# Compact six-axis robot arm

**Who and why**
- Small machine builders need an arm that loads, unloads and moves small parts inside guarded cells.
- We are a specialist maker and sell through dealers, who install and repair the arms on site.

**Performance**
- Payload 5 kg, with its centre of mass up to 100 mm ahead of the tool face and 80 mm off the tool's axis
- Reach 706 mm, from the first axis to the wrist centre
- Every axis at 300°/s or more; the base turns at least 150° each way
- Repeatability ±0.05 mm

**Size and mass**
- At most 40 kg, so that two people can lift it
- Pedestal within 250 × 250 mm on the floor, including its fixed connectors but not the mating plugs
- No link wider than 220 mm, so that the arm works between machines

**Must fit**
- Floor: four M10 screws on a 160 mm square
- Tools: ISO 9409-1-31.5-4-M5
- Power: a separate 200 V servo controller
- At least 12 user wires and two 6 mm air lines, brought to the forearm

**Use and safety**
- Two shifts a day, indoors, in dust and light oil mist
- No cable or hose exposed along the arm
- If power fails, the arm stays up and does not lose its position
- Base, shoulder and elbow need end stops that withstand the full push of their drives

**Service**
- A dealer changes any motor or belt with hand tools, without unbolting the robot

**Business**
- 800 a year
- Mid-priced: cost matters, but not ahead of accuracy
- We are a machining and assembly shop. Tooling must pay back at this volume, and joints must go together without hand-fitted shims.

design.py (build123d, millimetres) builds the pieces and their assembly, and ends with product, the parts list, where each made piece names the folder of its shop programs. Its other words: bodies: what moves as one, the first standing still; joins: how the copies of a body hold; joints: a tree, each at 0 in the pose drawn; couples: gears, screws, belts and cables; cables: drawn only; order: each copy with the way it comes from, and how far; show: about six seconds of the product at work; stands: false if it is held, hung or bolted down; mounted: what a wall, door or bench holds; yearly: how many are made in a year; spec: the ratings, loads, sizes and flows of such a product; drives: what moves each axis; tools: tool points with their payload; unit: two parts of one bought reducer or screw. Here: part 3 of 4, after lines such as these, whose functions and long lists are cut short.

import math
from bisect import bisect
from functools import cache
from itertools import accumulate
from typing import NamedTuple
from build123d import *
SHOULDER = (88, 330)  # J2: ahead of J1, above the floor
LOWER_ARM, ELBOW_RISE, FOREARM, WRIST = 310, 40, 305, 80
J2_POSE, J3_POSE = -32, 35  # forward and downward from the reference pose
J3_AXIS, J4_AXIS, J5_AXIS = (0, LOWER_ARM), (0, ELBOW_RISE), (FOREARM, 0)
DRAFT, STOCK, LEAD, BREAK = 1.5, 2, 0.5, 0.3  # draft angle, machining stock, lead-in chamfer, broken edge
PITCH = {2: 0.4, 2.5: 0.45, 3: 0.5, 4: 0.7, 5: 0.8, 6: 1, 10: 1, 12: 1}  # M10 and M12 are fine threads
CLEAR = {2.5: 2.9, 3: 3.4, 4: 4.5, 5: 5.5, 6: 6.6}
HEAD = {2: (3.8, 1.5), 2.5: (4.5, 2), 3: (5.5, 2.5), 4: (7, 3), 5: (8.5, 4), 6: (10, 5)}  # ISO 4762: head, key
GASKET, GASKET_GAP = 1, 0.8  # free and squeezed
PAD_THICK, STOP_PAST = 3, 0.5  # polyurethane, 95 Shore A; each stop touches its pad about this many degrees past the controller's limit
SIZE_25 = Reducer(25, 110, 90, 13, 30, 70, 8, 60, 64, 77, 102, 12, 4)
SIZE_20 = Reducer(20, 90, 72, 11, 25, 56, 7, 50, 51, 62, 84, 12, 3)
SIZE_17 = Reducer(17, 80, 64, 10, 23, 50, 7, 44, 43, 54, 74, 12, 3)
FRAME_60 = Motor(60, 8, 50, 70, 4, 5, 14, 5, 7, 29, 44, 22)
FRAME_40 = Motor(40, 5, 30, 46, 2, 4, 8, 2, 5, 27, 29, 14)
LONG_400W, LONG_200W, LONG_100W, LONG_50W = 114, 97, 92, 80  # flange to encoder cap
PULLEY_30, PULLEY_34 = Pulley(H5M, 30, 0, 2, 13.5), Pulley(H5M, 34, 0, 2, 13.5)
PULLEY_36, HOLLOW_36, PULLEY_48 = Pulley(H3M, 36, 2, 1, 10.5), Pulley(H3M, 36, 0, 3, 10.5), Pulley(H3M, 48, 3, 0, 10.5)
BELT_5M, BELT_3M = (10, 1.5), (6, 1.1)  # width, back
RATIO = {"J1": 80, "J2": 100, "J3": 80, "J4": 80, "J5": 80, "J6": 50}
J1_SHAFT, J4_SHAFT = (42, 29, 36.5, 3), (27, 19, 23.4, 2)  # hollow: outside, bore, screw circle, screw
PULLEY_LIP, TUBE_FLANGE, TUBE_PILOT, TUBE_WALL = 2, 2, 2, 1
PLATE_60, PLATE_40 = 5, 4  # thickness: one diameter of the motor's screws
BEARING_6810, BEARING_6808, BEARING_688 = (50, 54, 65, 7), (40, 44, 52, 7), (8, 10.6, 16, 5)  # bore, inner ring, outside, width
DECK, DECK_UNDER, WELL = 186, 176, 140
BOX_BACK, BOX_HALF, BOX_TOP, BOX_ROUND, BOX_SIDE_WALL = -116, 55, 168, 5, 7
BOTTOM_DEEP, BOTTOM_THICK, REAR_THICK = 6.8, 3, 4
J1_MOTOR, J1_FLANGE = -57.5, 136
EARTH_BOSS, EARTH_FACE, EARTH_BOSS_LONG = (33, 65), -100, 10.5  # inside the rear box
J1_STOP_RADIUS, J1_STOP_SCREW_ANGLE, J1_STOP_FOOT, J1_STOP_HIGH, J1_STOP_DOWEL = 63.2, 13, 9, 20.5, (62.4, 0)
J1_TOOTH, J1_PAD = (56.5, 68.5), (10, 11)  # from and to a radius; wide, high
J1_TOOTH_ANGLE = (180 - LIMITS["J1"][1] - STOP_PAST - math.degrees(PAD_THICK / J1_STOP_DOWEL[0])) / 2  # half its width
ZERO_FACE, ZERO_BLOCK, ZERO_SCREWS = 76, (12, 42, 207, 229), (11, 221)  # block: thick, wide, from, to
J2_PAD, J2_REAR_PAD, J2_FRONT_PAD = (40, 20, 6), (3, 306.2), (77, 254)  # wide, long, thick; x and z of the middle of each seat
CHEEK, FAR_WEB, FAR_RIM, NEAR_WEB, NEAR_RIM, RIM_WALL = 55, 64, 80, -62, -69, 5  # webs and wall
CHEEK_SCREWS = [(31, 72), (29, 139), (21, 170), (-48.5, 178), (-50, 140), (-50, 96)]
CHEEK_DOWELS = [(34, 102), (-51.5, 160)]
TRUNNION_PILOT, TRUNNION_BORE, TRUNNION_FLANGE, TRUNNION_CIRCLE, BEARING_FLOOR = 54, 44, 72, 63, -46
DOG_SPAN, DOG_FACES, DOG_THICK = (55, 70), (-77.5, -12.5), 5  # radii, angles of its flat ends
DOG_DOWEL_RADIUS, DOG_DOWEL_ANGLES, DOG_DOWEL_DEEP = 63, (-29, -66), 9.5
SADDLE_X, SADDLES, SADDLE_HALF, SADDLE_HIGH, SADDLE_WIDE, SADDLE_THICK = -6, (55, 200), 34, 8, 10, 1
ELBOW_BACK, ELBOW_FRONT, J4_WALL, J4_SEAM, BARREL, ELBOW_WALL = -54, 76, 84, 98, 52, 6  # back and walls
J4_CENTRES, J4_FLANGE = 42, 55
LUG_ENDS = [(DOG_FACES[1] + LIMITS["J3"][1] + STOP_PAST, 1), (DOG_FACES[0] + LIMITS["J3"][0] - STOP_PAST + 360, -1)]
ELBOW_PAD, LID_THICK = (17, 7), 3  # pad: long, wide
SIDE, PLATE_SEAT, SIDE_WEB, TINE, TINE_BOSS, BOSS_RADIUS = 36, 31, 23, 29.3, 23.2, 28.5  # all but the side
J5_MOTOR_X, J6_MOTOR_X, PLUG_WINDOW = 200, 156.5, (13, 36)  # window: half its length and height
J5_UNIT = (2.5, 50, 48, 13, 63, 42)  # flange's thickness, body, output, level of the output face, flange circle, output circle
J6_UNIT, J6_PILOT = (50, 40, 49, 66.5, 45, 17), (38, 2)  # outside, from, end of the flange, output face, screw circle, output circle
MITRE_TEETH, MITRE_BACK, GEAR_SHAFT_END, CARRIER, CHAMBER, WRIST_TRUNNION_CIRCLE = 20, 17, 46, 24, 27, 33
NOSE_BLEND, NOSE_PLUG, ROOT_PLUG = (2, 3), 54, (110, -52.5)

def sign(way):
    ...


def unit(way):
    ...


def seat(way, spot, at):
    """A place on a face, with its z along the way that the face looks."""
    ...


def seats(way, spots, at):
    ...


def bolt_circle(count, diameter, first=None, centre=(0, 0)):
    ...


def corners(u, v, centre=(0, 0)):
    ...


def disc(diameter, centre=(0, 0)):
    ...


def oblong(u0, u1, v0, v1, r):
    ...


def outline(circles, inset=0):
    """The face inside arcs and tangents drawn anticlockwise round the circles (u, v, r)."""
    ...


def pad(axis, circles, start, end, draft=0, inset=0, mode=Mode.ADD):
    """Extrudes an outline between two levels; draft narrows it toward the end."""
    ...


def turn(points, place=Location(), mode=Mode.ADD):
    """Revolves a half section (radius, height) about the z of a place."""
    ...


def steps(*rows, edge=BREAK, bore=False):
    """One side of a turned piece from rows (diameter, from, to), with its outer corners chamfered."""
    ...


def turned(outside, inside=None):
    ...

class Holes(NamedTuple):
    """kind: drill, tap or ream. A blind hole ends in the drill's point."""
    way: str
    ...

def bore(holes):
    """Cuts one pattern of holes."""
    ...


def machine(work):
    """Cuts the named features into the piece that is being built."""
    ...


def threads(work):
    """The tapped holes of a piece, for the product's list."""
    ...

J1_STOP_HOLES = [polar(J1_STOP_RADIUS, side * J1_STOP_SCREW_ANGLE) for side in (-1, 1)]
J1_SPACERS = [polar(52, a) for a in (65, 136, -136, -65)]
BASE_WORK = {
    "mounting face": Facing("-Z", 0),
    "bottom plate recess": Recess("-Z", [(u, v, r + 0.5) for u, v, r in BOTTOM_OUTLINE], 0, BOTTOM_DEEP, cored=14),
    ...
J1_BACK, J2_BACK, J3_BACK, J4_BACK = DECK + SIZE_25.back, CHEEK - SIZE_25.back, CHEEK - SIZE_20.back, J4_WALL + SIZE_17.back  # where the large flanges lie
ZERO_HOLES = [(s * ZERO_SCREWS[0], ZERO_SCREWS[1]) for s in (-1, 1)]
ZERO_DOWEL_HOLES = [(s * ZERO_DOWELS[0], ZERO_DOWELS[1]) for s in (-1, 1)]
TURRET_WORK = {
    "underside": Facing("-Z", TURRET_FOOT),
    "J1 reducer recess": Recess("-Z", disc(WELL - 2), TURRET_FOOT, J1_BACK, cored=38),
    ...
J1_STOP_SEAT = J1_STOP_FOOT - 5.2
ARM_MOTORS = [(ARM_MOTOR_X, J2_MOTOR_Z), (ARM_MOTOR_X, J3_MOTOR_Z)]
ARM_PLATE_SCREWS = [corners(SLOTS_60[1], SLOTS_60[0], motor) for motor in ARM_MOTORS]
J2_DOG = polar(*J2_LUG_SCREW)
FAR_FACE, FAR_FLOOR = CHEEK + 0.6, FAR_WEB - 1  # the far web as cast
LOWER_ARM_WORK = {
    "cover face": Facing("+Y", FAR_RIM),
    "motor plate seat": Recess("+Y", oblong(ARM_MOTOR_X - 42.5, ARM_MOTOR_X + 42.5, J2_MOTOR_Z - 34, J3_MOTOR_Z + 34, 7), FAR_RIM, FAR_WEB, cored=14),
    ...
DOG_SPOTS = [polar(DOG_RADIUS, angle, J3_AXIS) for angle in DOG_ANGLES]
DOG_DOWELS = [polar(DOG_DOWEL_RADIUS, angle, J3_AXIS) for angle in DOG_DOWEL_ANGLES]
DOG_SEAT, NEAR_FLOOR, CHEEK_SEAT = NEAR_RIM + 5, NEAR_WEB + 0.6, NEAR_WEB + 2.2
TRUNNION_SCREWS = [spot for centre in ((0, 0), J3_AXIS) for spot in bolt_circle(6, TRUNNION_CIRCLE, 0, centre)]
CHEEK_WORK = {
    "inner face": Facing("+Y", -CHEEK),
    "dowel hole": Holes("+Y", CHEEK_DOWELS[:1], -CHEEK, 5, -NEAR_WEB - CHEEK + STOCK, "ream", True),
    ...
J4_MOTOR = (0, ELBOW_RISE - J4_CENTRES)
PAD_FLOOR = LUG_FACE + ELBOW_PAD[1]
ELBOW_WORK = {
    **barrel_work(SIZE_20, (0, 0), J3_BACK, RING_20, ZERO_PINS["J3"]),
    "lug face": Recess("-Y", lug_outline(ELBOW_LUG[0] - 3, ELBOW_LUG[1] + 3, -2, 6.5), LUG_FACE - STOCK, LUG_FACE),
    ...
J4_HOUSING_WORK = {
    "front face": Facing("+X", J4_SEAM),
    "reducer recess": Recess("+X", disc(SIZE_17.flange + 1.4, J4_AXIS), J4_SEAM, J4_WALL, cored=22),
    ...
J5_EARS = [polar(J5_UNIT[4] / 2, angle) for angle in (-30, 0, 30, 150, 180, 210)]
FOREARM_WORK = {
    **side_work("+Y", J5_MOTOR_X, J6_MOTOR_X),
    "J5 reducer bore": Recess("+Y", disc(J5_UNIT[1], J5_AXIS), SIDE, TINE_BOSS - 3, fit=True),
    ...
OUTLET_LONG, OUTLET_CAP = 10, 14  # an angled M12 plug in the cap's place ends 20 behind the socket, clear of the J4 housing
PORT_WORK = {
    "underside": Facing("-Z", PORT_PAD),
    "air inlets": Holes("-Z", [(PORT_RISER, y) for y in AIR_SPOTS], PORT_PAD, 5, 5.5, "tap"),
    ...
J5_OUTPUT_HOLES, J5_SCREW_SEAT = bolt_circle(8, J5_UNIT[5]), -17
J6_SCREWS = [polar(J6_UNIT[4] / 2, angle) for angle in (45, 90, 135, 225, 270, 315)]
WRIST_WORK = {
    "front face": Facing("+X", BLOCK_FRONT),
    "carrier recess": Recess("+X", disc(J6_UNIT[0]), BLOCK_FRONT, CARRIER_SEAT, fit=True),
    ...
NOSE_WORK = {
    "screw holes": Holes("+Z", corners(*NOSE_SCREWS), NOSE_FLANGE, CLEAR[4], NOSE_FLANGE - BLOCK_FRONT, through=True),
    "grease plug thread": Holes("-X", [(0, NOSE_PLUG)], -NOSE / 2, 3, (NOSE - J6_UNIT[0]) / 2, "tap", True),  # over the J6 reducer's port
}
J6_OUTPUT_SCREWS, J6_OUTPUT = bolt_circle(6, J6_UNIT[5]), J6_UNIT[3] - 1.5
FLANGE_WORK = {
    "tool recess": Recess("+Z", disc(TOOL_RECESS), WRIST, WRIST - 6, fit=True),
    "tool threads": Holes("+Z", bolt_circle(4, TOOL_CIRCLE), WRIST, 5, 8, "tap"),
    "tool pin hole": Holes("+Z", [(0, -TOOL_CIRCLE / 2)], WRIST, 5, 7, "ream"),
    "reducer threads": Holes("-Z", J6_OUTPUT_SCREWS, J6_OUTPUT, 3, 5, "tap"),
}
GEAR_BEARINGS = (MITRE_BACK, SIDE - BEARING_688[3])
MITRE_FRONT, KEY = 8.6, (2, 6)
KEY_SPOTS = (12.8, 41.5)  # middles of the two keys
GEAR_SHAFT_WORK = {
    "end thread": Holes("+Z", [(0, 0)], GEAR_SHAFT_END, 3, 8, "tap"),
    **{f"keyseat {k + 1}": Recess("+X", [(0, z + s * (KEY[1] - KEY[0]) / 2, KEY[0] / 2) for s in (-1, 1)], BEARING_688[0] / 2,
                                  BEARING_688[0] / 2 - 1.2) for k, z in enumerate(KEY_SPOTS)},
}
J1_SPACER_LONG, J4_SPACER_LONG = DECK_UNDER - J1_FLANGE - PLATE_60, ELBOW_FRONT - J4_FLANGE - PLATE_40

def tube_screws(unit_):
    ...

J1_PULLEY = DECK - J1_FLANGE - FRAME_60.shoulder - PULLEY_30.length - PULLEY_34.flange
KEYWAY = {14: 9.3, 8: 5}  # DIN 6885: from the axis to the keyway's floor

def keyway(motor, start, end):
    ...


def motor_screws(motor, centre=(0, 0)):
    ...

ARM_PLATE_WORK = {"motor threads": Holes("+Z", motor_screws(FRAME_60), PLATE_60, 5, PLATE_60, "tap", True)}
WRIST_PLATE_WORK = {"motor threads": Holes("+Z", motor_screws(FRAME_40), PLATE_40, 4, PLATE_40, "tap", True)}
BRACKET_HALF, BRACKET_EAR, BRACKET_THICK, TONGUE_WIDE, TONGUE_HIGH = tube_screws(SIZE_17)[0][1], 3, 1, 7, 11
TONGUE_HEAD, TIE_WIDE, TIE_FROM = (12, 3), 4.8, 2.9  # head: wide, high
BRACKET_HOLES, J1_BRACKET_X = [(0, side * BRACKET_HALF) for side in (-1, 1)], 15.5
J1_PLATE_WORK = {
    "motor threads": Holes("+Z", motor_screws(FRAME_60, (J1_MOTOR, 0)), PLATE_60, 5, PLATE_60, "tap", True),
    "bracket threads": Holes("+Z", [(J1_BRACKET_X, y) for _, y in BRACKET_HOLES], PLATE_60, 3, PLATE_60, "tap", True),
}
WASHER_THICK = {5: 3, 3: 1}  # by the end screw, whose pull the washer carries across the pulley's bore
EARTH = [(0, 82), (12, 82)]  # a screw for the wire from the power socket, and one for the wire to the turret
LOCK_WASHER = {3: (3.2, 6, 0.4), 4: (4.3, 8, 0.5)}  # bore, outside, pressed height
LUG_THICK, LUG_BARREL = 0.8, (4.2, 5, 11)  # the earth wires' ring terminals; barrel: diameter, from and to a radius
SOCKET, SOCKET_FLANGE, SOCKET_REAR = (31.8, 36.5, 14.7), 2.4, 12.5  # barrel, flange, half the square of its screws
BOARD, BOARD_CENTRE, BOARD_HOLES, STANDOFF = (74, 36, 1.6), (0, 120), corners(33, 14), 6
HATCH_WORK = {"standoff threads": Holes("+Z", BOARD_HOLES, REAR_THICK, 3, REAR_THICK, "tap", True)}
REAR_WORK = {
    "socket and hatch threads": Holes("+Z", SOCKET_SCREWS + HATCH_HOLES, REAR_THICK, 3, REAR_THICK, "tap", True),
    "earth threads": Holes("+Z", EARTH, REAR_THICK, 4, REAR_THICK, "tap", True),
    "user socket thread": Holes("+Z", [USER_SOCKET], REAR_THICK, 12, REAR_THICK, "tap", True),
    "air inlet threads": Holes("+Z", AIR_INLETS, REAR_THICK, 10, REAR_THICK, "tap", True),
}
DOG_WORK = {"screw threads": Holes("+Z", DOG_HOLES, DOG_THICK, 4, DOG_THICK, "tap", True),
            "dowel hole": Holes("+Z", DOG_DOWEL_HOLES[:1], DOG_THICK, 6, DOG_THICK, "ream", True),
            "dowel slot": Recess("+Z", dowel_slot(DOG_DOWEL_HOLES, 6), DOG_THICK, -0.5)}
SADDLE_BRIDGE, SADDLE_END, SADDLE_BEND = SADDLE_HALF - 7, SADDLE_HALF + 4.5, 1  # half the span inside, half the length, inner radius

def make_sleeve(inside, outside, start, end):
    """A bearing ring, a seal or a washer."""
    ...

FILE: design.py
def make_outer_ring(bearing):
    """With its balls and seals, which stand back from the faces."""
    _, inner, outside, width = bearing
    rim = outside - (inner - bearing[0])
    with BuildPart() as ring:
        turned(steps((outside, 0, width), edge=0),
               steps((rim, 0, 0.3), (inner + 0.1, 0.3, width - 0.3), (rim, width - 0.3, width), edge=0, bore=True))
    return ring.part


def make_key():
    with BuildPart() as key:
        pad("X", [(0, s * (KEY[1] - KEY[0]) / 2, KEY[0] / 2) for s in (-1, 1)], BEARING_688[0] / 2 - 1.2, BEARING_688[0] / 2 - 1.2 + KEY[0])
    return key.part


def shaft_end(motor):
    """Where a motor's shaft ends, from its shoulder, and the screw in that end."""
    return (PULLEY_30.length - 0.5, 5) if motor is FRAME_60 else (PULLEY_36.length - 0.5, 3)


def shaft_work(motor, shoulder, way="+Z"):
    long, screw = shaft_end(motor)
    return {"end thread": Holes(way, [(0, 0)], shoulder + sign(way) * long, screw, 2 * screw + 2, "tap")}


def keyed_end(motor, shoulder, way="+Z"):
    """The key and the end thread that a motor's or a reducer's shaft comes with."""
    long, s = shaft_end(motor)[0], sign(way)
    pad("X", [(0, shoulder + s * z, motor.key / 2) for z in (1.5 + motor.key / 2, long - 1 - motor.key / 2)], motor.shaft / 2 - 1,
        KEYWAY[motor.shaft] - 0.25)
    machine(shaft_work(motor, shoulder, way))


def body_chamfer(motor):
    return round(motor.frame - (motor.circle / 2 - HEAD[motor.screw][0] / 2 - 0.5) * math.sqrt(2), 1)


def motor_body(motor, start, end):
    with BuildSketch(Plane.XY.offset(start)) as octagon:
        Rectangle(motor.frame, motor.frame)
        chamfer(octagon.vertices(), body_chamfer(motor))
    extrude(octagon.sketch, end - start)


def motor_levels(motor, long):
    """Where the brake and the encoder begin."""
    return -long + motor.cap_long + motor.brake * (1 if motor is FRAME_60 else 0.8), -long + motor.cap_long


@cache
def make_stator(motor, long):
    brake_at, air = motor_levels(motor, long)[0], motor.frame / 2 + 0.6
    with BuildPart() as stator:
        pad("Z", oblong(-motor.frame / 2, motor.frame / 2, -motor.frame / 2, motor.frame / 2, 3), -motor.flange, 0)
        pad("Z", disc(motor.pilot), 0, 2.5)
        motor_body(motor, brake_at, -motor.flange)
        turned_out = steps((motor.shaft + 3.1, brake_at, brake_at + 4), (air, brake_at + 4, -motor.flange), (motor.shaft + 3.1, -motor.flange, 2.5),
                           edge=0)
        turn([(0, brake_at), *turned_out, (0, 2.5)], mode=Mode.SUBTRACT)
        bore(Holes("+Z", motor_screws(motor), 0, CLEAR[motor.screw], motor.flange - 0.5, through=True))
    return stator.part


@cache
def make_rotor(motor, long):
    """Magnets on the shaft, which reaches back through the brake into the encoder."""
    brake_at, encoder_at = motor_levels(motor, long)
    with BuildPart() as rotor:
        turned(steps((6, encoder_at - 8, encoder_at), (motor.shaft + 3, encoder_at, brake_at + 4.1),
                     (motor.frame / 2, brake_at + 4.1, -motor.flange - 0.1),
                     (motor.shaft + 3, -motor.flange - 0.1, motor.shoulder), (motor.shaft, motor.shoulder, motor.shoulder + shaft_end(motor)[0]),
                     edge=0))
        keyed_end(motor, motor.shoulder)
    return rotor.part


@cache
def make_brake(motor, long):
    with BuildPart() as brake:
        motor_body(motor, *motor_levels(motor, long)[::-1])
        pad("Z", disc(motor.shaft + 3.6), -long, 0, mode=Mode.SUBTRACT)
    return brake.part


@cache
def make_encoder(motor, long):
    encoder_at = motor_levels(motor, long)[1]
    with BuildPart() as encoder:
        turn([(0, -long), (motor.cap / 2 - 1.5, -long), (motor.cap / 2, 1.5 - long), (motor.cap / 2, encoder_at), (motor.shaft / 2 + 2, encoder_at),
              (motor.shaft / 2 + 2, encoder_at - 9), (0, encoder_at - 9)])
    return encoder.part


PLUG, J4_PLUGS = (10, 6, 12), (5.5, -45)  # wide, high, long; on the J4 motor: to each side, behind its flange

@cache
def make_plug():
    """A motor's socket with its plug, on y = 0."""
    with BuildPart() as plug:
        pad("Z", oblong(-PLUG[0] / 2, PLUG[0] / 2, 0, PLUG[1], 1), -PLUG[2], 0)
    return plug.part


def race(unit_):
    """Radius, level and half width of the crossed roller track."""
    return unit_.body / 2 + 0.5, (unit_.body_high + unit_.back - 3) / 2, 2.5


def spline_work(unit_):
    return {"threads": Holes("-Z", bolt_circle(unit_.screws, unit_.small_circle), 0, unit_.screw, 8.5, "tap")}


def boss_work(unit_):
    return {"threads": Holes("+Z", tube_screws(unit_), unit_.back + unit_.boss_high, 3, 5, "tap")}


def flange_holes(unit_):
    bore(Holes("+Z", bolt_circle(unit_.screws, unit_.large_circle), unit_.back, CLEAR[unit_.screw], unit_.back - unit_.body_high, through=True))


@cache
def make_circular_spline(unit_, shaft):
    """With the front cover, which carries the input shaft's bearing and seal. Teeth"""
    r, pilot, body, gear, top = shaft / 2 + 0.05, unit_.pilot / 2, unit_.body / 2, unit_.gear / 2, unit_.body_high + 1
    with BuildPart() as spline:
        turn([(r, -4), (pilot - LEAD, -4), (pilot, LEAD - 4), (pilot, 0), (body, 0), (body, top), (gear + 0.2, top), (gear + 0.2, 0.9), (r, 0.9)])
        machine(spline_work(unit_))
    return spline.part


@cache
def make_roller_inner(unit_):
    """The inner ring of the crossed roller bearing, with the rollers."""
    r, z, half = race(unit_)
    low, high, inside = unit_.body_high + 1, unit_.back - 3.3, unit_.gear / 2 + 1
    with BuildPart() as ring:
        turn([(inside, low), (r, low), (r, z - half), (r + half, z), (r, z + half), (r, high), (inside, high)])
    return ring.part


@cache
def make_roller_outer(unit_):
    r, z, half = race(unit_)
    r += 0.06
    with BuildPart() as ring:
        turn([(r, unit_.body_high), (unit_.flange / 2, unit_.body_high), (unit_.flange / 2, unit_.back - 3), (r, unit_.back - 3), (r, z + half),
              (r + half, z), (r, z - half)])
        flange_holes(unit_)
    return ring.part


@cache
def make_flexspline(unit_, shaft):
    """The hat-shaped flexspline with the rear cover."""
    r, gear, back, top = shaft / 2 + 0.05, unit_.gear / 2, unit_.back, unit_.back + unit_.boss_high
    with BuildPart() as spline:
        turn([(gear - 0.8, 2), (gear, 2), (gear, back - 3), (unit_.flange / 2, back - 3), (unit_.flange / 2, back), (unit_.boss / 2, back),
              (unit_.boss / 2, top - LEAD), (unit_.boss / 2 - LEAD, top),
              (r, top), (r, back - 1), (gear - 0.8, back - 1)])
        flange_holes(unit_)
        machine(boss_work(unit_))
        if unit_ is SIZE_17:
            bore(Holes("-X", [(0, ROOT_PLUG[0] - J4_WALL)], -unit_.boss / 2, 2.5, 6))
    return spline.part


def hollow_end(pulley, pulley_at):
    return -pulley_at - pulley.length + PULLEY_LIP


def hollow_end_work(shaft, end):
    return {"threads": Holes("-Z", bolt_circle(4, shaft[2]), end, shaft[3], 7, "tap")}


def make_hollow_generator(unit_, shaft, end):
    """The oval cam and its thin bearing on the hollow input shaft. Cam drawn round"""
    top = unit_.back + unit_.boss_high - TUBE_PILOT - 0.5
    with BuildPart() as generator:
        turned(steps((shaft[0], end, 1), (shaft[0] + 4, 1, 2.5), (unit_.gear - 1.8, 2.5, unit_.body_high - 1),
                     (shaft[0] + 4, unit_.body_high - 1, unit_.back - 1.1), (shaft[0], unit_.back - 1.1, top), edge=0),
               steps((shaft[1], end, top), edge=0, bore=True))
        machine(hollow_end_work(shaft, end))
    return generator.part


SOLID_SHAFT, ARM_SHOULDER = 20, FAR_WEB + FRAME_60.shoulder - CHEEK


def make_solid_generator(unit_):
    """The same on a keyed input shaft."""
    with BuildPart() as generator:
        turned(steps((FRAME_60.shaft, -ARM_SHOULDER - shaft_end(FRAME_60)[0], -ARM_SHOULDER), (SOLID_SHAFT, -ARM_SHOULDER, 1),
                     (SOLID_SHAFT + 4, 1, 2.5), (unit_.gear - 1.8, 2.5, unit_.body_high - 1),
                     (SOLID_SHAFT + 4, unit_.body_high - 1, unit_.back - 1.1), (SOLID_SHAFT, unit_.back - 1.1, unit_.back + unit_.boss_high - 0.5),
                     edge=0))
        keyed_end(FRAME_60, -ARM_SHOULDER, "-Z")
    return generator.part


J5_OUTPUT_WORK = {"threads": Holes("-Z", J5_OUTPUT_HOLES, J5_UNIT[3], 3, 6, "tap")}
J5_TOP = SIDE + J5_UNIT[0]


def make_j5_circular_spline():
    body, ears = J5_UNIT[1] / 2, [(*spot, 3.5) for spot in J5_EARS]
    with BuildPart() as spline:
        pad("Z", [*ears[:3], (0, 0, body), *ears[3:], (0, 0, body)], SIDE, J5_TOP)
        pad("Z", disc(2 * body - 2), SIDE, J5_TOP, mode=Mode.SUBTRACT)
        turn([(21.56, TINE_BOSS), (body - LEAD, TINE_BOSS), (body, TINE_BOSS + LEAD), (body, J5_TOP), (11, J5_TOP), (11, 35.9), (5.55, 35.9),
              (5.55, 35.1), (12, 35.1), (12, 37.5), (17.7, 37.5), (17.7, 30), (21.56, 30), (21.56, 27.5), (23.06, 26), (21.56, 24.5)])
        bore(Holes("+Z", J5_EARS, J5_TOP, CLEAR[3], J5_UNIT[0], through=True))
    return spline.part


def make_j5_flexspline():
    """The long cup in its output hub, which is the inner ring of the bearing."""
    out, face = J5_UNIT[2] / 2, J5_UNIT[3]
    with BuildPart() as spline:
        turn([(0, face), (out - LEAD, face), (out, face + LEAD), (out, 22.7), (21.5, 22.7), (21.5, 24.5), (23, 26), (21.5, 27.5), (21.5, 29.5),
              (18.7, 29.5), (18.7, 15), (11.5, 15), (11.5, 16), (17.5, 16), (17.5, 37), (16.9, 37), (16.9, 16.6), (6, 16.6), (6, 24), (3.05, 24),
              (3.05, 18), (0, 18)])
        machine(J5_OUTPUT_WORK)
    return spline.part


def make_j5_generator():
    with BuildPart() as generator:
        turned(steps((6, 18.1, 30), (33.6, 30, 35), (11, 35, SIDE), (FRAME_40.shaft, SIDE, SIDE + shaft_end(FRAME_40)[0]), edge=0))
        keyed_end(FRAME_40, SIDE)
    return generator.part


CUP_FLOOR = 59


def make_j6_circular_spline():
    outside, start, flange, end = J6_UNIT[0] / 2 - 0.05, *J6_UNIT[1:4]
    pilot, tip = J6_PILOT[0] / 2 - 0.005, start - J6_PILOT[1] + 0.2
    with BuildPart() as spline:
        turn([(17.7, tip), (pilot - BREAK, tip), (pilot, tip + BREAK), (pilot, start), (outside, start), (outside, flange), (20, flange), (20, end),
              (15.06, end), (15.06, 65), (16.56, 63.5), (15.06, 62), (15.06, 60.5), (17.7, 60.5)])
        bore(Holes("-X", [(0, NOSE_PLUG)], -20, 2.5, 2, through=True))
        bore(Holes("+Z", J6_SCREWS, flange, CLEAR[2.5], flange - start, through=True))
    return spline.part


def make_j6_flexspline():
    start, end = J6_UNIT[1] + 0.5, J6_UNIT[3]
    with BuildPart() as spline:
        turn([(16.9, start), (17.5, start), (17.5, CUP_FLOOR + 1), (15, CUP_FLOOR + 1), (15, 62), (16.5, 63.5), (15, 65), (15, end), (12, end),
              (12, J6_OUTPUT), (4, J6_OUTPUT), (4, CUP_FLOOR), (16.9, CUP_FLOOR)])
        bore(Holes("+Z", J6_OUTPUT_SCREWS, J6_OUTPUT, CLEAR[3], J6_OUTPUT - CUP_FLOOR, through=True))
    return spline.part


GENERATOR_END = GEAR_SHAFT_END + 2.5


def make_j6_generator():
    with BuildPart() as generator:
        turned(steps((10.4, SIDE, 37), (14, 37, 41), (33.6, 41, 47), (14, 47, GENERATOR_END), edge=0),
               steps((FRAME_40.shaft, SIDE, GEAR_SHAFT_END + 0.5), (CLEAR[3], GEAR_SHAFT_END + 0.5, GENERATOR_END), edge=0, bore=True))
        keyway(FRAME_40, SIDE, GEAR_SHAFT_END + 0.5)
    return generator.part


def make_mitre_gear(phase):
    """Module 1, with its apex at the origin. phase: half a pitch turns a gap to the keyway."""
    cone, toe, pressure = MITRE_TEETH / 2 * math.sqrt(2), 0.7, math.radians(20)

    def flank(rise, side):
        angle = math.acos(min(cone * math.cos(pressure) / (cone + rise), 1))
        return (rise, side * ((cone + rise) * (math.pi / (4 * cone) + math.tan(pressure) - pressure - math.tan(angle) + angle) - 0.05))

    heel = Plane((MITRE_TEETH / 2, 0, MITRE_TEETH / 2), x_dir=(1, 0, -1), z_dir=(1, 0, 1))
    sides = [[flank(rise, side) for rise in (-0.8, 0.1, 0.95)] for side in (-1, 1)]
    roots = [(-1.6, side[0][1]) for side in sides]
    profile = Face(Wire([Edge.make_line(roots[0], sides[0][0]), Edge.make_three_point_arc(*sides[0]), Edge.make_line(sides[0][2], sides[1][2]),
                         Edge.make_three_point_arc(*sides[1][::-1]), Edge.make_line(sides[1][0], roots[1]), Edge.make_line(roots[1], roots[0])]))
    with BuildPart() as tooth:
        loft([heel * profile, (heel * profile).scale(toe, about=(0, 0, 0))], ruled=True)
    with BuildPart() as gear:
        root = (MITRE_TEETH / 2 - 0.88, MITRE_TEETH / 2 + 0.88)
        turn([(4, MITRE_FRONT), (5.2, MITRE_FRONT), (root[0] * (toe - 0.01), root[1] * (toe - 0.01)), (root[0] * 1.01, root[1] * 1.01), (8, 12.2),
              (8, MITRE_BACK - 0.5), (5.2, MITRE_BACK - 0.5), (5.2, MITRE_BACK), (4, MITRE_BACK)])
        with PolarLocations(0, MITRE_TEETH, phase * 360 / MITRE_TEETH):
            add(tooth.part)
        keyway(FRAME_40, MITRE_FRONT - 1, MITRE_BACK)
    return gear.part


def make_belt(first, second, belt, centres):
    """From a pulley at the origin to one on +x."""
    wheels, (width, back) = [(0, 0, first.outside / 2), (centres, 0, second.outside / 2)], belt
    form, slant = first.groove, math.asin((wheels[0][2] - wheels[1][2]) / centres)
    clear, tooth = math.sqrt(second.outside * form.deep) + 2 * form.root, form.root - 0.09
    runs = [(x, side * ((wheels[0][2] - x * math.sin(slant)) / math.cos(slant) + tooth - form.deep + 0.12)) for side in (-1, 1)
            for x in (clear + form.pitch * k for k in range(int((centres - 2 * clear) / form.pitch) + 1))]
    with BuildPart() as loop:
        with BuildSketch():
            with BuildSketch(mode=Mode.PRIVATE) as inside:
                add(outline(wheels))
                with Locations(*runs):
                    Circle(tooth, mode=Mode.SUBTRACT)
            add(outline(wheels, -back))
            add(inside.sketch, mode=Mode.SUBTRACT)
        extrude(amount=width)
    return loop.part


def make_socket():
    """A keyed round receptacle. Its square flange lies on z = 0, its mouth points to -z."""
    barrel_, flange, half = SOCKET
    with BuildPart() as socket:
        pad("Z", oblong(-flange / 2, flange / 2, -flange / 2, flange / 2, 3.5), 0, SOCKET_FLANGE)
        turned(steps((barrel_, -14, 0), (30, 0, SOCKET_REAR)))
        pad("Z", disc(barrel_ - 3), -14, -3, mode=Mode.SUBTRACT)
        pad("Z", disc(3, (0, barrel_ / 2 - 1.6)), -13, -3)
        bore(Holes("+Z", corners(half, half), SOCKET_FLANGE, 3.1, SOCKET_FLANGE, through=True))
    return socket.part


def make_fitting(thread, thread_long, across, long, bore_, tail=0):
    """A hexagon on z = 0 with a round nose, and its thread below. tail: a second end to plug into, beyond the thread."""
    with BuildPart() as fitting:
        turned(steps(*([(thread - 1, -thread_long - tail, -thread_long)] if tail else []), (thread, -thread_long, 0), (across - 0.6, 0, long)))
        with BuildSketch():
            RegularPolygon(across / 2, 6, major_radius=False)
        extrude(amount=4)
        pad("Z", disc(bore_), long - 7, long, mode=Mode.SUBTRACT)
        if bore_ <= 6:
            pad("Z", disc(2.5), -thread_long - tail, long, mode=Mode.SUBTRACT)
    return fitting.part


def make_outlet_cap():
    with BuildPart() as cap:
        turned(steps((12, -6, 0), (15, 0, OUTLET_CAP), edge=LEAD))
    return cap.part


# Hexagon standoffs, male and female: thread, across flats, length, male length, female depth
STANDOFFS = {"Standoff": (3, 5.5, STANDOFF, REAR_THICK, 4.5), "J1 spacer": (5, 8, J1_SPACER_LONG, 8, 10), "J4 spacer": (3, 5.5, J4_SPACER_LONG, 6, 8)}


def make_cable_tie(radius):
    """Round a bundle and a tie bracket's tongue, in the bracket's frame. Head"""
    centre = (-BRACKET_EAR - BRACKET_THICK - math.sqrt(radius ** 2 - (TONGUE_WIDE / 2) ** 2), 0)
    with BuildPart() as tie:
        pad("Z", disc(2 * radius + 2, centre), TIE_FROM, TIE_FROM + TIE_WIDE)
        pad("Z", disc(2 * radius, centre), TIE_FROM, TIE_FROM + TIE_WIDE, mode=Mode.SUBTRACT)
    return tie.part


def make_motor_tie():
    """Round the J4 motor and its two cables, just before their plugs. Head"""
    half, flat = FRAME_40.frame / 2, FRAME_40.frame / 2 - body_chamfer(FRAME_40)
    hull = [*((half + PLUG[1] / 2, side * J4_PLUGS[0], LANES["J4"][0] / 2) for side in (-1, 1)),
            *((x, y, 0.02) for x, y in ((flat, half), (-flat, half), (-half, flat), (-half, -flat), (-flat, -half), (flat, -half)))]
    with BuildPart() as tie:
        pad("Z", hull, J4_PLUGS[1] - 3 - TIE_WIDE, J4_PLUGS[1] - 3, inset=-1)
        pad("Z", hull, J4_PLUGS[1] - 3 - TIE_WIDE, J4_PLUGS[1] - 3, mode=Mode.SUBTRACT)
    return tie.part


SPONGE = (2 * SADDLE_BRIDGE - 3, SADDLE_WIDE, 3)


def make_sponge_strip():
    with BuildPart() as strip:
        Box(*SPONGE, align=(Align.CENTER, Align.CENTER, Align.MIN))
    return strip.part


def make_earth_lug(screw):
    """A ring with its crimp barrel along -y."""
    d, start, end = LUG_BARREL
    with BuildPart() as lug:
        pad("Z", [(0, 0, LOCK_WASHER[screw][1] / 2), (0, -start, 1.5)], 0, LUG_THICK)
        pad("Y", disc(d, (0, d / 2 + 0.1)), -start, -end)
        pad("Y", disc(d - 1.2, (0, d / 2 + 0.1)), -start - 2, -end, mode=Mode.SUBTRACT)
        pad("Z", disc(LOCK_WASHER[screw][0]), 0, LUG_THICK, mode=Mode.SUBTRACT)
    return lug.part


def make_lock_washer(screw):
    return make_sleeve(*LOCK_WASHER[screw][:2], 0, LOCK_WASHER[screw][2])


def make_standoff(thread, across, long, male_long, deep):
    with BuildPart() as standoff:
        with BuildSketch():
            RegularPolygon(across / 2, 6, major_radius=False)
        extrude(amount=long)
        pad("Z", disc(thread), -male_long, 0)
        pad("Z", disc(thread), long - deep - 0.5, long, mode=Mode.SUBTRACT)
    return standoff.part


# ================================================================ where the links stand
FRAME = {"base": Rot(0, 0, -90)}
FRAME["turret"] = FRAME["base"]
FRAME["lower arm"] = FRAME["turret"] * Pos(SHOULDER[0], 0, SHOULDER[1]) * Rot(0, J2_POSE, 0)
FRAME["elbow"] = FRAME["lower arm"] * Pos(0, 0, LOWER_ARM) * Rot(0, J3_POSE, 0)
FRAME["forearm"] = FRAME["elbow"] * Pos(0, 0, ELBOW_RISE)
FRAME["wrist"] = FRAME["flange"] = FRAME["forearm"] * Pos(FOREARM, 0, 0)
HERE = Location()
BASE, ARM, ELBOW, FORE, HAND = (FRAME[link] for link in ("base", "lower arm", "elbow", "forearm", "wrist"))

# Each reducer's and each motor's own frame.
J1_UNIT, J2_UNIT, J3_UNIT = BASE * Pos(0, 0, DECK), BASE * seat("-Y", SHOULDER, CHEEK), ELBOW * seat("-Y", (0, 0), CHEEK)
J4_UNIT, J5_SIDE, J6_SIDE, J6_LINE = ELBOW * seat("+X", J4_AXIS, J4_WALL), HAND * seat("+Y", (0, 0), 0), HAND * seat("-Y", (0, 0),
        0), HAND * seat("+X", (0, 0), 0)
J2_FACE, J3_FACE = ARM * seat("-Y", (0, 0), CHEEK), ARM * seat("-Y", J3_AXIS, CHEEK)
MOTOR_AT = {
    "J1": BASE * Pos(J1_MOTOR, 0, J1_FLANGE),
    "J2": ARM * seat("+Y", ARM_MOTORS[0], FAR_WEB) * Rot(0, 0, 90),
    "J3": ARM * seat("+Y", ARM_MOTORS[1], FAR_WEB) * Rot(0, 0, 90),
    "J4": ELBOW * seat("+X", J4_MOTOR, J4_FLANGE) * Rot(0, 0, 90),
    "J5": FORE * seat("+Y", (J5_MOTOR_X, 0), PLATE_SEAT),
    "J6": FORE * seat("-Y", (J6_MOTOR_X, 0), -PLATE_SEAT),
}
MOTORS = {  # frame, length, watts, grams, the link that carries it
    "J1": (FRAME_60, LONG_400W, 400, 1900, "base"), "J2": (FRAME_60, LONG_400W, 400, 1900, "lower arm"),
    "J3": (FRAME_60, LONG_200W, 200, 1500, "lower arm"),
    "J4": (FRAME_40, LONG_100W, 100, 700, "elbow"), "J5": (FRAME_40, LONG_50W, 50, 600, "forearm"), "J6": (FRAME_40, LONG_50W, 50, 600, "forearm"),
}
REAR = BASE * seat("+X", (0, 0), BOX_BACK - GASKET_GAP - REAR_THICK)
HATCH = REAR * Pos(*BOARD_CENTRE, -GASKET_GAP - REAR_THICK)


def point(place, *at):
    return [round(v, 3) for v in (place * Pos(*at)).position]


def heading(place, *way):
    return [round(v, 5) for v in ((place * Pos(*way)).position - place.position).normalized()]


def lying(origin, x_dir, z_dir):
    return Plane(origin, x_dir=x_dir, z_dir=z_dir).location


def plugs(axis):
    """The power plug's and the encoder plug's place on a motor; each cable leaves along its z."""
    frame, long = MOTORS[axis][:2]
    half, up = frame.frame / 2, -1 if axis == "J5" else 1
    if axis == "J1":  # on the brake's flanks, facing forward, so that each cable has a loop
        places = [lying((PLUG[2], s * half, -long + 38), (0, 0, -s), (1, 0, 0)) for s in (-1, 1)]
    elif axis in ("J2", "J3"):  # on the encoder cap, toward the cable cover
        places = [lying((PLUG[1] / 2, s * 6, -long - PLUG[2]), (0, -1, 0), (0, 0, -1)) for s in (1, -1)]
    elif axis == "J4":  # on top, toward the lid
        places = [lying((half, s * J4_PLUGS[0], J4_PLUGS[1]), (0, 1, 0), (0, 0, -1)) for s in (-1, 1)]
    else:  # under and over the brake, in the plug window of the other side, where fingers reach them
        places = [lying((0, s * up * half, frame.cap_long - long + PLUG[2]), (s * up, 0, 0), (0, 0, 1)) for s in (-1, 1)]
    return [MOTOR_AT[axis] * place for place in places]


# ================================================================ pieces, copies and the order of assembly
PIECES, COPIES, BODIES, JOINS = {}, {}, {"base": []}, []
WHITE, ZINC, BLACK, ALLOY, RUBBER, STEEL = "#f0f0ec paint", "zinc steel", "blackened steel", "aluminium", "black rubber", "steel"
# The foundry ages the castings to T6 before they are milled; that step is not listed
CASTING, BILLET, SHEET, SHAFTING, NITRILE = "aluminium A356", "aluminium 6061-T6", "mild steel S235", "steel C45", "rubber NBR"
POLYURETHANE = "rubber"  # cast polyurethane sheet, 95 Shore A


def made(name, material, finish, work=None):
    PIECES[name] = {"folder": name.lower().replace(" ", "_"), "material": material, "finish": finish,
                    **({"threads": threads(work)} if work and threads(work) else {})}


def bought(name, what, finish=STEEL, grams=None, work=None, **more):
    PIECES[name] = {"bought": what, "finish": finish, **({"grams": grams} if grams else {}), **({"threads": threads(work)} if work else {}), **more}


def male(d, long):
    return {"male": True, "d": d, "pitch": PITCH[d], "from": [0, 0, 0], "to": [0, 0, -long]}


def fit(name, body, *places):
    """Enters copies of a piece on a body, and gives their names."""
    known = COPIES.setdefault(name, [])
    names = [f"{name}-{len(known) + k + 1}" for k in range(len(places))]
    known += places
    BODIES.setdefault(body, []).extend(names)
    return names


def put(names, place=None, way="+Z", travel=60):
    """A step of the order: the copies come in along one axis of a place."""
    return {"put": names, **({"from": heading(place, *unit(way)), "travel": travel} if place else {})}


def group(name, steps_, place, way, travel):
    return [{"group": name, "steps": steps_}, put([f"@{name}"], place, way, travel)]


def screws(d, length, body, place, way, spots, at, button=False, travel=None):
    """Cap screws are of class 12.9. All screws of reducers, motors, pulleys and stops are set with thread locker."""
    name = f"{'Button' if button else 'Cap'} screw M{d}x{length}"
    bought(name, f"{'ISO7380' if button else 'ISO4762'} M{d}x{length}", "stainless steel" if button else ZINC)
    return put(fit(name, body, *(place * s for s in seats(way, spots, at))), place, way, travel or length + 8)


def pressed(first, second):
    """Dowels (m6 in H7, with retaining compound) and the seal's rubber rim are drawn at their nominal size"""
    JOINS.append([first, second, "press"])


def ball_bearing(name, inner_body, outer_body, place):
    return fit(f"{name} inner ring", inner_body, place) + fit(f"{name} outer ring", outer_body, place)


for name, work in {"Base": BASE_WORK, "Turret": TURRET_WORK, "Lower arm": LOWER_ARM_WORK, "Support cheek": CHEEK_WORK, "Belt cover": None,
                   "Cable cover": None,
                   "Elbow": ELBOW_WORK, "J4 housing": J4_HOUSING_WORK, "Forearm": FOREARM_WORK, "Forearm cover": None}.items():
    made(name, CASTING, WHITE, work)
for name, work in {"Wrist housing": WRIST_WORK, "Nose": NOSE_WORK, "Nose ring": None, "User port": PORT_WORK, "Zero block": None}.items():
    made(name, BILLET, WHITE, work)
for name in ("Arm pulley", "Wrist pulley", "Fork pulley", "J1 hollow pulley", "J4 hollow pulley", "Input carrier", "J1 cable tube", "J4 cable tube"):
    made(name, BILLET, ALLOY)
for name, work in {"Trunnion": None, "Wrist trunnion": None, "Gear shaft": GEAR_SHAFT_WORK, "Bearing spacer": None}.items():
    made(name, SHAFTING, BLACK, work)
for name, work in {"Arm motor plate": ARM_PLATE_WORK, "Wrist motor plate": WRIST_PLATE_WORK, "J1 motor plate": J1_PLATE_WORK,
                   "Arm flange washer": None, "Wrist flange washer": None,
                   "Bottom plate": None, "Rear plate": REAR_WORK, "Battery hatch": HATCH_WORK, "Cable saddle": None, "Tie bracket": None}.items():
    made(name, SHEET, ZINC, work)
made("Tool flange", SHAFTING, STEEL, FLANGE_WORK)
made("J1 stop", "alloy steel 42CrMo4", BLACK)
made("Bell mouth", "acetal (POM)", "white plastic")
made("Stop dog", SHEET, WHITE, DOG_WORK)
made("Elbow lid", "aluminium 5052-H32", WHITE)
for name in ("Arm gasket", "Forearm gasket", "Rear gasket", "Bottom gasket", "Lid gasket", "Hatch gasket"):
    made(name, NITRILE, "grey rubber")
for name, finish in {"J1 pad": RUBBER, "J2 pad": "light grey rubber", "Stop pad": RUBBER}.items():
    made(name, POLYURETHANE, finish)
made("Battery board", "FR4", "green plastic")

for name, what, grams in (("6810", "ball bearing 6810-2RS, 50 x 65 x 7", 52), ("6808", "ball bearing 6808-2RS, 40 x 52 x 7", 33),
                          ("688", "BEARING 688", 4)):
    bought(f"Bearing {name} inner ring", what, grams=round(0.35 * grams, 1))
    bought(f"Bearing {name} outer ring", what, grams=round(0.65 * grams, 1))
bought("Sponge strip", "self-adhesive sponge rubber tape 10 x 3", RUBBER, material="foam")
for name in ("J1 cable tie", "J4 cable tie", "J4 motor tie"):
    bought(name, "cable tie 4.8 x 200", "black plastic", material="PA6")
DOWELS = {"Cheek dowel": (5, 14), "Housing dowel": (4, 12), "Block dowel": (4, 10), "Dog dowel": (6, 14), "Stop dowel": (8, 14)}
for name, (d, length) in DOWELS.items():
    bought(name, f"ISO2338 {d}x{length}")
bought("Grease plug", "ISO7380 M3x6", "stainless steel")  # set with thread sealant
bought("Key", "parallel key DIN 6885 A 2 x 2 x 6", grams=0.2)
bought("Cross gear", "ground mitre gear, module 1, 20 teeth, bore 8 with keyway", grams=14)
bought("Input gear", "ground mitre gear, module 1, 20 teeth, bore 8, keyway at a gap", grams=14)
bought("Flange seal", "shaft seal 40 x 47 x 4", RUBBER, 4, material=NITRILE)
bought("Power socket", "receptacle MS3112E20-39P, 600 V, 37 pins of 7.5 A and two of 13 A for earth, potted at the back", ALLOY, 45)
bought("Signal socket", "receptacle MS3112E20-41P, 41 pins, keyed apart from the power socket", ALLOY, 45)
bought("User inlet", "M12 panel feed-through, 17 pins", "nickel", 14, threads=[male(12, 6)])
bought("User outlet", "M12 panel socket, 17 pins", "nickel", 12,
       threads=[male(12, 6), *threads({"thread": Holes("+Z", [(0, 0)], OUTLET_LONG, 12, 7, "tap")})])
bought("Outlet cap", "M12 screw cap for a socket", "black plastic", 3, threads=[male(12, 6)])
bought("Air inlet", "push-in reducing bulkhead union M10x1, 6 to 4 mm tube", "nickel", 12, threads=[male(10, 5)])
bought("Air fitting", "push-in fitting M5 for 6 mm tube", "dark grey plastic", 4, threads=[male(5, 4)])
bought("Inner air fitting", "push-in fitting M5 for 4 mm tube", "dark grey plastic", 3, threads=[male(5, 4)])
EARTH_NAMES = {3: "Turret earth", 4: "Earth"}
for d, name in EARTH_NAMES.items():
    bought(f"{name} lug", f"crimp ring terminal, M{d}, 1.5 to 2.5 mm2", "nickel", material="copper")
    bought(f"{name} lock washer", f"serrated lock washer DIN 6798 A {LOCK_WASHER[d][0]}", ZINC, material="spring steel")
for name, (d, _, length, male_long, deep) in STANDOFFS.items():
    bought(name, f"steel hexagon standoff M{d} x {length:g}, male and female", ZINC,
           threads=[male(d, male_long), *threads({"thread": Holes("+Z", [(0, 0)], length, d, deep, "tap")})], material="free-cutting steel 11SMnPb30")


def motor_group(axis, plate):
    """A servo with its plate and keyed pulley, built on the bench. The pulley's washer follows the belt."""
    (frame, long, watts, grams, link), place = MOTORS[axis], MOTOR_AT[axis]
    what = (f"AC servo motor {watts} W, 200 V, {8000 if frame is FRAME_40 else 6000} rpm at most, {frame.frame} mm frame, short keyed shaft, "
            "with 24 V brake and absolute encoder")
    for part, share, finish in (("stator", 0.5, "black paint"), ("rotor", 0.19, STEEL), ("brake", 0.24, "dark grey paint"),
                                ("encoder", 0.05, "black plastic"), ("plug", 3 / grams, "white plastic")):
        bought(f"{axis} motor {part}", what, finish, round(grams * share), shaft_work(frame, frame.shoulder) if part == "rotor" else None)
    parts = [fit(f"{axis} motor {part}", f"{axis} rotor" if part == "rotor" else link, place)[0]
             for part in ("stator", "rotor", "brake", "encoder")] + fit(f"{axis} motor plug", link, *plugs(axis))
    return [put(parts), put(fit(plate, link, BASE * Pos(0, 0, J1_FLANGE) if axis == "J1" else place), place, travel=40),
            screws(frame.screw, 14 if frame is FRAME_60 else 10, link, place, "-Z", motor_screws(frame), -frame.flange, travel=long),
            keyed_pulley(f"{axis} rotor", frame, place * Pos(0, 0, frame.shoulder))]


PULLEYS, WASHER_STEPS = {}, {}


def keyed_pulley(body, frame, place, fork=False):
    """A pulley on a shaft's shoulder, with the washer that holds it on and is its second flange."""
    size, pulley, screw = ("Arm", PULLEY_30, 5) if frame is FRAME_60 else ("Wrist", PULLEY_48 if fork else PULLEY_36, 3)
    PULLEYS[body] = fit(f"{'Fork' if fork else size} pulley", body, place)[0], place * Pos(0, 0, (pulley.step + pulley.flange + pulley.length) / 2)
    WASHER_STEPS[body] = [put(fit(f"{size} flange washer", body, place * Pos(0, 0, pulley.length)), place, travel=10),
                          screws(screw, 12 if screw == 5 else 8, body, place, "+Z", [(0, 0)], pulley.length + WASHER_THICK[screw], button=screw == 3)]
    return put([PULLEYS[body][0]], place, travel=20)


def hollow_pulley(axis, pulley, shaft, place):
    PULLEYS[f"{axis} input"] = fit(f"{axis} hollow pulley", f"{axis} input", place)[0], place
    return [put([PULLEYS[f"{axis} input"][0]], place, travel=25),
            screws(shaft[3], 8, f"{axis} input", place, "+Z", bolt_circle(4, shaft[2]), pulley.length)]


BELTS = {"J1": (275, PULLEY_30, PULLEY_34, BELT_5M), "J2": (355, PULLEY_30, PULLEY_30, BELT_5M), "J3": (440, PULLEY_30, PULLEY_30, BELT_5M),
         "J4": (192, PULLEY_36, HOLLOW_36, BELT_3M), "J5": (336, PULLEY_36, PULLEY_48, BELT_3M), "J6": (423, PULLEY_36, PULLEY_48, BELT_3M)}
DRIVEN = {axis: f"{axis} cross shaft" if axis == "J6" else f"{axis} input" for axis in BELTS}


def belt_run(axis):
    """From the motor's pulley to the driven one, in the motor pulley's plane."""
    run = (PULLEYS[f"{axis} rotor"][1].inverse() * PULLEYS[DRIVEN[axis]][1]).position
    return math.hypot(run.X, run.Y), math.degrees(math.atan2(run.Y, run.X))


def belt(axis):
    """The belt slides on over the pulleys' open ends, and their washers close it in."""
    length, pulley, _, (width, _) = BELTS[axis]
    bought(f"{axis} belt", f"toothed belt HTD {length}-{pulley.groove.pitch}M-{width}", RUBBER, round(length * width * pulley.groove.pitch / 1250),
           material="rubber CR")
    place = PULLEYS[f"{axis} rotor"][1] * Rot(0, 0, belt_run(axis)[1]) * Pos(0, 0, -width / 2)
    return [put(fit(f"{axis} belt", MOTORS[axis][4], place), place, travel=20), *WASHER_STEPS[f"{axis} rotor"], *WASHER_STEPS.get(DRIVEN[axis], [])]


# The harness is tied to the pedestal under J1, clamped on the cheek beyond J2 and before J3, and tied to the J4 motor and to the forearm.
# So every cable is held on the link of its motor before it reaches its plug.
TIES = {"J1": ("base", BASE * seat("-Z", (J1_BRACKET_X, 0), J1_FLANGE), 12),
        "J4": ("forearm", J4_UNIT * Pos(BRACKET_HALF, 0, SIZE_17.back + SIZE_17.boss_high + TUBE_FLANGE), 9)}


def tie_bracket(axis):
    link, place, _ = TIES[axis]
    bracket = fit("Tie bracket", link, place)
    JOINS.append([f"{axis} cable tie-1", bracket[0], "tie"])
    return [put(bracket, place, travel=15), screws(3, 6, link, place, "+Z", BRACKET_HOLES, BRACKET_THICK, button=True)]


def cable_tie(axis):
    return {"put": fit(f"{axis} cable tie", *TIES[axis][:2]), "in_place": "tied"}


def earth_lug(body, place, screw, length):
    """A ring terminal for one wire, on bare metal, with its own screw and lock washer."""
    name, lug_at = EARTH_NAMES[screw], place * Pos(0, 0, LOCK_WASHER[screw][2])
    return [put(fit(f"{name} lock washer", body, place), place, travel=10), put(fit(f"{name} lug", body, lug_at), place, travel=10),
            screws(screw, length, body, lug_at, "+Z", [(0, 0)], LUG_THICK)]

EARTH_AT = {"rear plate": REAR * Pos(*EARTH[0], REAR_THICK), "harness": REAR * Pos(*EARTH[1], REAR_THICK) * Rot(0, 0, 135),
            "base": BASE * seat("-X", EARTH_BOSS, EARTH_FACE) * Rot(0, 0, -90),
            "turret": J2_UNIT * Pos(*tube_screws(SIZE_25)[0], SIZE_25.back + SIZE_25.boss_high) * Rot(0, 0, -45)}


def dowels(name, body, host, place, way, spots, floor):
    """Dowels that are pressed into a host until their ends lie at the floor."""
    names = fit(name, body, *(place * s for s in seats(way, spots, floor)))
    for dowel in names:
        pressed(dowel, host)
    return put(names, place, way, 20)


def stop_pad(name, body, host, place, *way):
    """A pad that is bonded to its seat; it comes in along one axis of a frame."""
    names = fit(name, body, place)
    JOINS.append([names[0], host, "glue"])
    return put(names, *(way or (place, "+Z")), 15)


def reducer(axis, unit_, grams, place, face, flange_link, flange_screw, shaft=None, end=None):
    """A strain wave unit goes into the link that holds its large flange. face: its frame as the small face is clocked."""
    inlet = "hollow input shaft in bearings with non-contact seals" if shaft else "keyed input shaft"
    what = f"strain wave reducer, size {unit_.size}, {RATIO[axis]}:1, {inlet}, with crossed roller bearing, greased for life"
    parts = (("circular spline", 0.23, MOTORS[axis][4], face, spline_work(unit_)), ("roller bearing inner ring", 0.17, MOTORS[axis][4], face, None),
             ("roller bearing outer ring", 0.15, flange_link, place, None), ("flexspline", 0.22, flange_link, place, boss_work(unit_)),
             ("wave generator", 0.23, f"{axis} input", face, hollow_end_work(shaft, end) if shaft else shaft_work(FRAME_60, -ARM_SHOULDER, "-Z")))
    names = []
    for part, share, body, at, work in parts:
        bought(f"{axis} {part}", what, BLACK if "roller" in part else STEEL, round(grams * share), work)
        names += fit(f"{axis} {part}", body, at)
    tube = [put(fit(f"{axis} cable tube", flange_link, place), place, travel=110),
            screws(3, 6, flange_link, place, "+Z", [s for s in tube_screws(unit_) if axis == "J1" or s[0] < 0],
                   unit_.back + unit_.boss_high + TUBE_FLANGE, button=True),
            *(tie_bracket(axis) if axis == "J4" else [])] if shaft else []
    fitted = earth_lug("turret", EARTH_AT["turret"], 3, 6) if axis == "J2" else tube
    return [*(group(f"{axis} reducer", [put(names), *fitted], place, "-Z", 60) if fitted else [put(names, place, "-Z", 60)]),
            screws(unit_.screw, flange_screw, flange_link, place, "-Z", bolt_circle(unit_.screws, unit_.large_circle), unit_.body_high, travel=50)]


def small_face_screws(axis, unit_, face, wall):
    return screws(unit_.screw, 14 if axis == "J4" else 16, MOTORS[axis][4], face, "-Z", bolt_circle(unit_.screws, unit_.small_circle), -wall)


def j1_stop(body, host, place):
    return [dowels("Stop dowel", body, host, place, "+Z", [J1_STOP_DOWEL], -9), put(fit("J1 stop", body, place), place, travel=30),
            screws(5, 12, body, place, "+Z", J1_STOP_HOLES, J1_STOP_SEAT)]


def j1_pads(place):
    """One on each flank of the pedestal's tooth."""
    return [stop_pad("J1 pad", "base", "J1 stop-1", place * Rot(0, 0, side * J1_TOOTH_ANGLE)
                     * Pos(sum(J1_TOOTH) / 2, 0, J1_STOP_FOOT + J1_PAD[1] / 2) * Rot(-90 * side, 0, 0), place, "+Z") for side in (-1, 1)]


def trunnion_bearing(link, frame, centre, housing):
    """It is pressed in by its outer ring; the trunnion slides into it by hand."""
    rings = ball_bearing("Bearing 6810", "lower arm", link, frame * seat("-Y", centre, BEARING_FLOOR))
    pressed(rings[1], housing)
    return put(rings, frame, "-Y", 15)


def gear_cartridge(housing, place, body, gear, key_turn=0):
    """Two bearings in a housing, and a shaft with its mitre gear through them."""
    shaft_at = place * Rot(0, 0, key_turn)
    first = fit(housing, "wrist", place)
    rings = [ball_bearing("Bearing 688", body, "wrist", place * Pos(0, 0, z)) for z in GEAR_BEARINGS]
    shaft = fit("Gear shaft", body, shaft_at)
    for pair in rings:  # the inner rings are clamped by the shaft's end screw
        pressed(pair[1], first[0])
    keys = [fit("Key", body, shaft_at * Pos(0, 0, z)) for z in KEY_SPOTS]
    return [put(first), put(rings[0], place, "-Z", 12), put(fit("Bearing spacer", body, place), place, travel=25), put(rings[1], place, travel=15),
            *group(f"{body} with gear", [put(shaft), put(keys[0], shaft_at, "+X", 8), put(fit(gear, body, shaft_at), place, travel=45)], place, "-Z",
                   40), put(keys[1], shaft_at, "+X", 3)]


def cover(name, gasket_name, body, frame, way, at, spots, screw, length, seat_at, turn_=HERE):
    s = sign(way)
    return [put(fit(gasket_name, body, frame * seat("-Y", (0, 0), at + s * GASKET_GAP / 2 + GASKET / 2)), frame, way, 40),
            put(fit(name, body, frame * seat(way, (0, 0), at + s * GASKET_GAP) * turn_), frame, way, 50),
            screws(screw, length, body, frame, way, spots, at + s * (GASKET_GAP + seat_at), travel=35)]


def turret_steps():
    return [put(fit("Turret", "turret", BASE)),
            *reducer("J1", SIZE_25, 2100, J1_UNIT, J1_UNIT, "turret", 25, J1_SHAFT, hollow_end(PULLEY_34, J1_PULLEY)),
            *j1_stop("turret", "Turret-1", BASE * seat("-Z", (0, 0), J1_BACK)),
            *reducer("J2", SIZE_25, 2100, J2_UNIT, J2_FACE, "turret", 25), trunnion_bearing("turret", BASE, SHOULDER, "Turret-1"),
            stop_pad("J2 pad", "turret", "Turret-1", BASE * Pos(J2_REAR_PAD[0], 0, J2_REAR_PAD[1]) * Rot(0, 0, 90)),
            stop_pad("J2 pad", "turret", "Turret-1", BASE * seat("+X", (0, J2_FRONT_PAD[1]), J2_FRONT_PAD[0])),
            dowels("Block dowel", "turret", "Turret-1", BASE, "+X", ZERO_DOWEL_HOLES, ZERO_FACE - 4),
            put(fit("Zero block", "turret", BASE), BASE, "+X", 20), screws(4, 12, "turret", BASE, "+X", ZERO_HOLES, ZERO_FACE + ZERO_BLOCK[0] - 5)]


def base_steps():
    stop_at = BASE * Pos(0, 0, DECK) * Rot(0, 0, 180)
    return [put(fit("Base", "base", BASE)), *j1_stop("base", "Base-1", stop_at), *j1_pads(stop_at),
            *group("turret", turret_steps(), BASE, "+Z", 80), small_face_screws("J1", SIZE_25, J1_UNIT, DECK - DECK_UNDER),
            *hollow_pulley("J1", PULLEY_34, J1_SHAFT, J1_UNIT * seat("-Z", (0, 0), -J1_PULLEY)),
            put(fit("J1 spacer", "base", *(BASE * s for s in seats("-Z", J1_SPACERS, DECK_UNDER))), BASE, "-Z", 180),
            *group("J1 motor", [*motor_group("J1", "J1 motor plate"), *belt("J1"), *tie_bracket("J1")], BASE, "-Z", 175),
            screws(5, 12, "base", BASE, "-Z", J1_SPACERS, J1_FLANGE)]


def elbow_steps():
    pads = [ELBOW * seat("-Y", (0, 0), PAD_FLOOR) * Rot(0, 0, angle) * Pos(DOG_SPAN[0] + ELBOW_PAD[0] / 2, side * PAD_THICK, ELBOW_PAD[1] / 2)
            * Rot(90 * side, 0, 0) for angle, side in LUG_ENDS]
    return [put(fit("Elbow", "elbow", ELBOW)), *reducer("J3", SIZE_20, 1300, J3_UNIT, J3_FACE, "elbow", 20),
            trunnion_bearing("elbow", ELBOW, (0, 0), "Elbow-1"),
            *(stop_pad("Stop pad", "elbow", "Elbow-1", place, ELBOW, "-Y") for place in pads)]


def lower_arm_steps():
    order = [put(fit("Lower arm", "lower arm", ARM), ARM, "+Y", 190), small_face_screws("J2", SIZE_25, J2_FACE, FAR_WEB - CHEEK),
             screws(6, 12, "lower arm", ARM, "-Y", [J2_DOG], FAR_FACE, button=True),
             *group("elbow", elbow_steps(), ARM, "-Y", 150), small_face_screws("J3", SIZE_20, J3_FACE, FAR_WEB - CHEEK),
             dowels("Cheek dowel", "lower arm", "Lower arm-1", ARM, "-Y", CHEEK_DOWELS, -CHEEK + 8),
             *group("support cheek", [put(fit("Support cheek", "lower arm", ARM)),
                                      dowels("Dog dowel", "lower arm", "Support cheek-1", ARM, "+Y", DOG_DOWELS, -CHEEK - DOG_DOWEL_DEEP),
                                      put(fit("Stop dog", "lower arm", ARM * seat("-Y", J3_AXIS, -CHEEK + DOG_THICK)), ARM, "+Y", 15),
                                      screws(4, 14, "lower arm", ARM, "-Y", DOG_SPOTS, DOG_SEAT)], ARM, "-Y", 30),
             screws(6, 16, "lower arm", ARM, "-Y", CHEEK_SCREWS, CHEEK_SEAT),
             put(fit("Trunnion", "lower arm", *(ARM * s for s in seats("-Y", [(0, 0), J3_AXIS], NEAR_WEB))), ARM, "-Y", 30),
             screws(4, 10, "lower arm", ARM, "-Y", TRUNNION_SCREWS, NEAR_WEB - 3)]
    for axis, face, spots in zip(("J2", "J3"), (J2_FACE, J3_FACE), ARM_PLATE_SCREWS):
        order += [*group(f"{axis} motor", motor_group(axis, "Arm motor plate"), ARM, "+Y", 140),
                  screws(5, 12, "lower arm", ARM, "+Y", spots, FAR_WEB + PLATE_60),
                  keyed_pulley(f"{axis} input", FRAME_60, face * seat("-Z", (0, 0), -ARM_SHOULDER)), *belt(axis)]
    return order
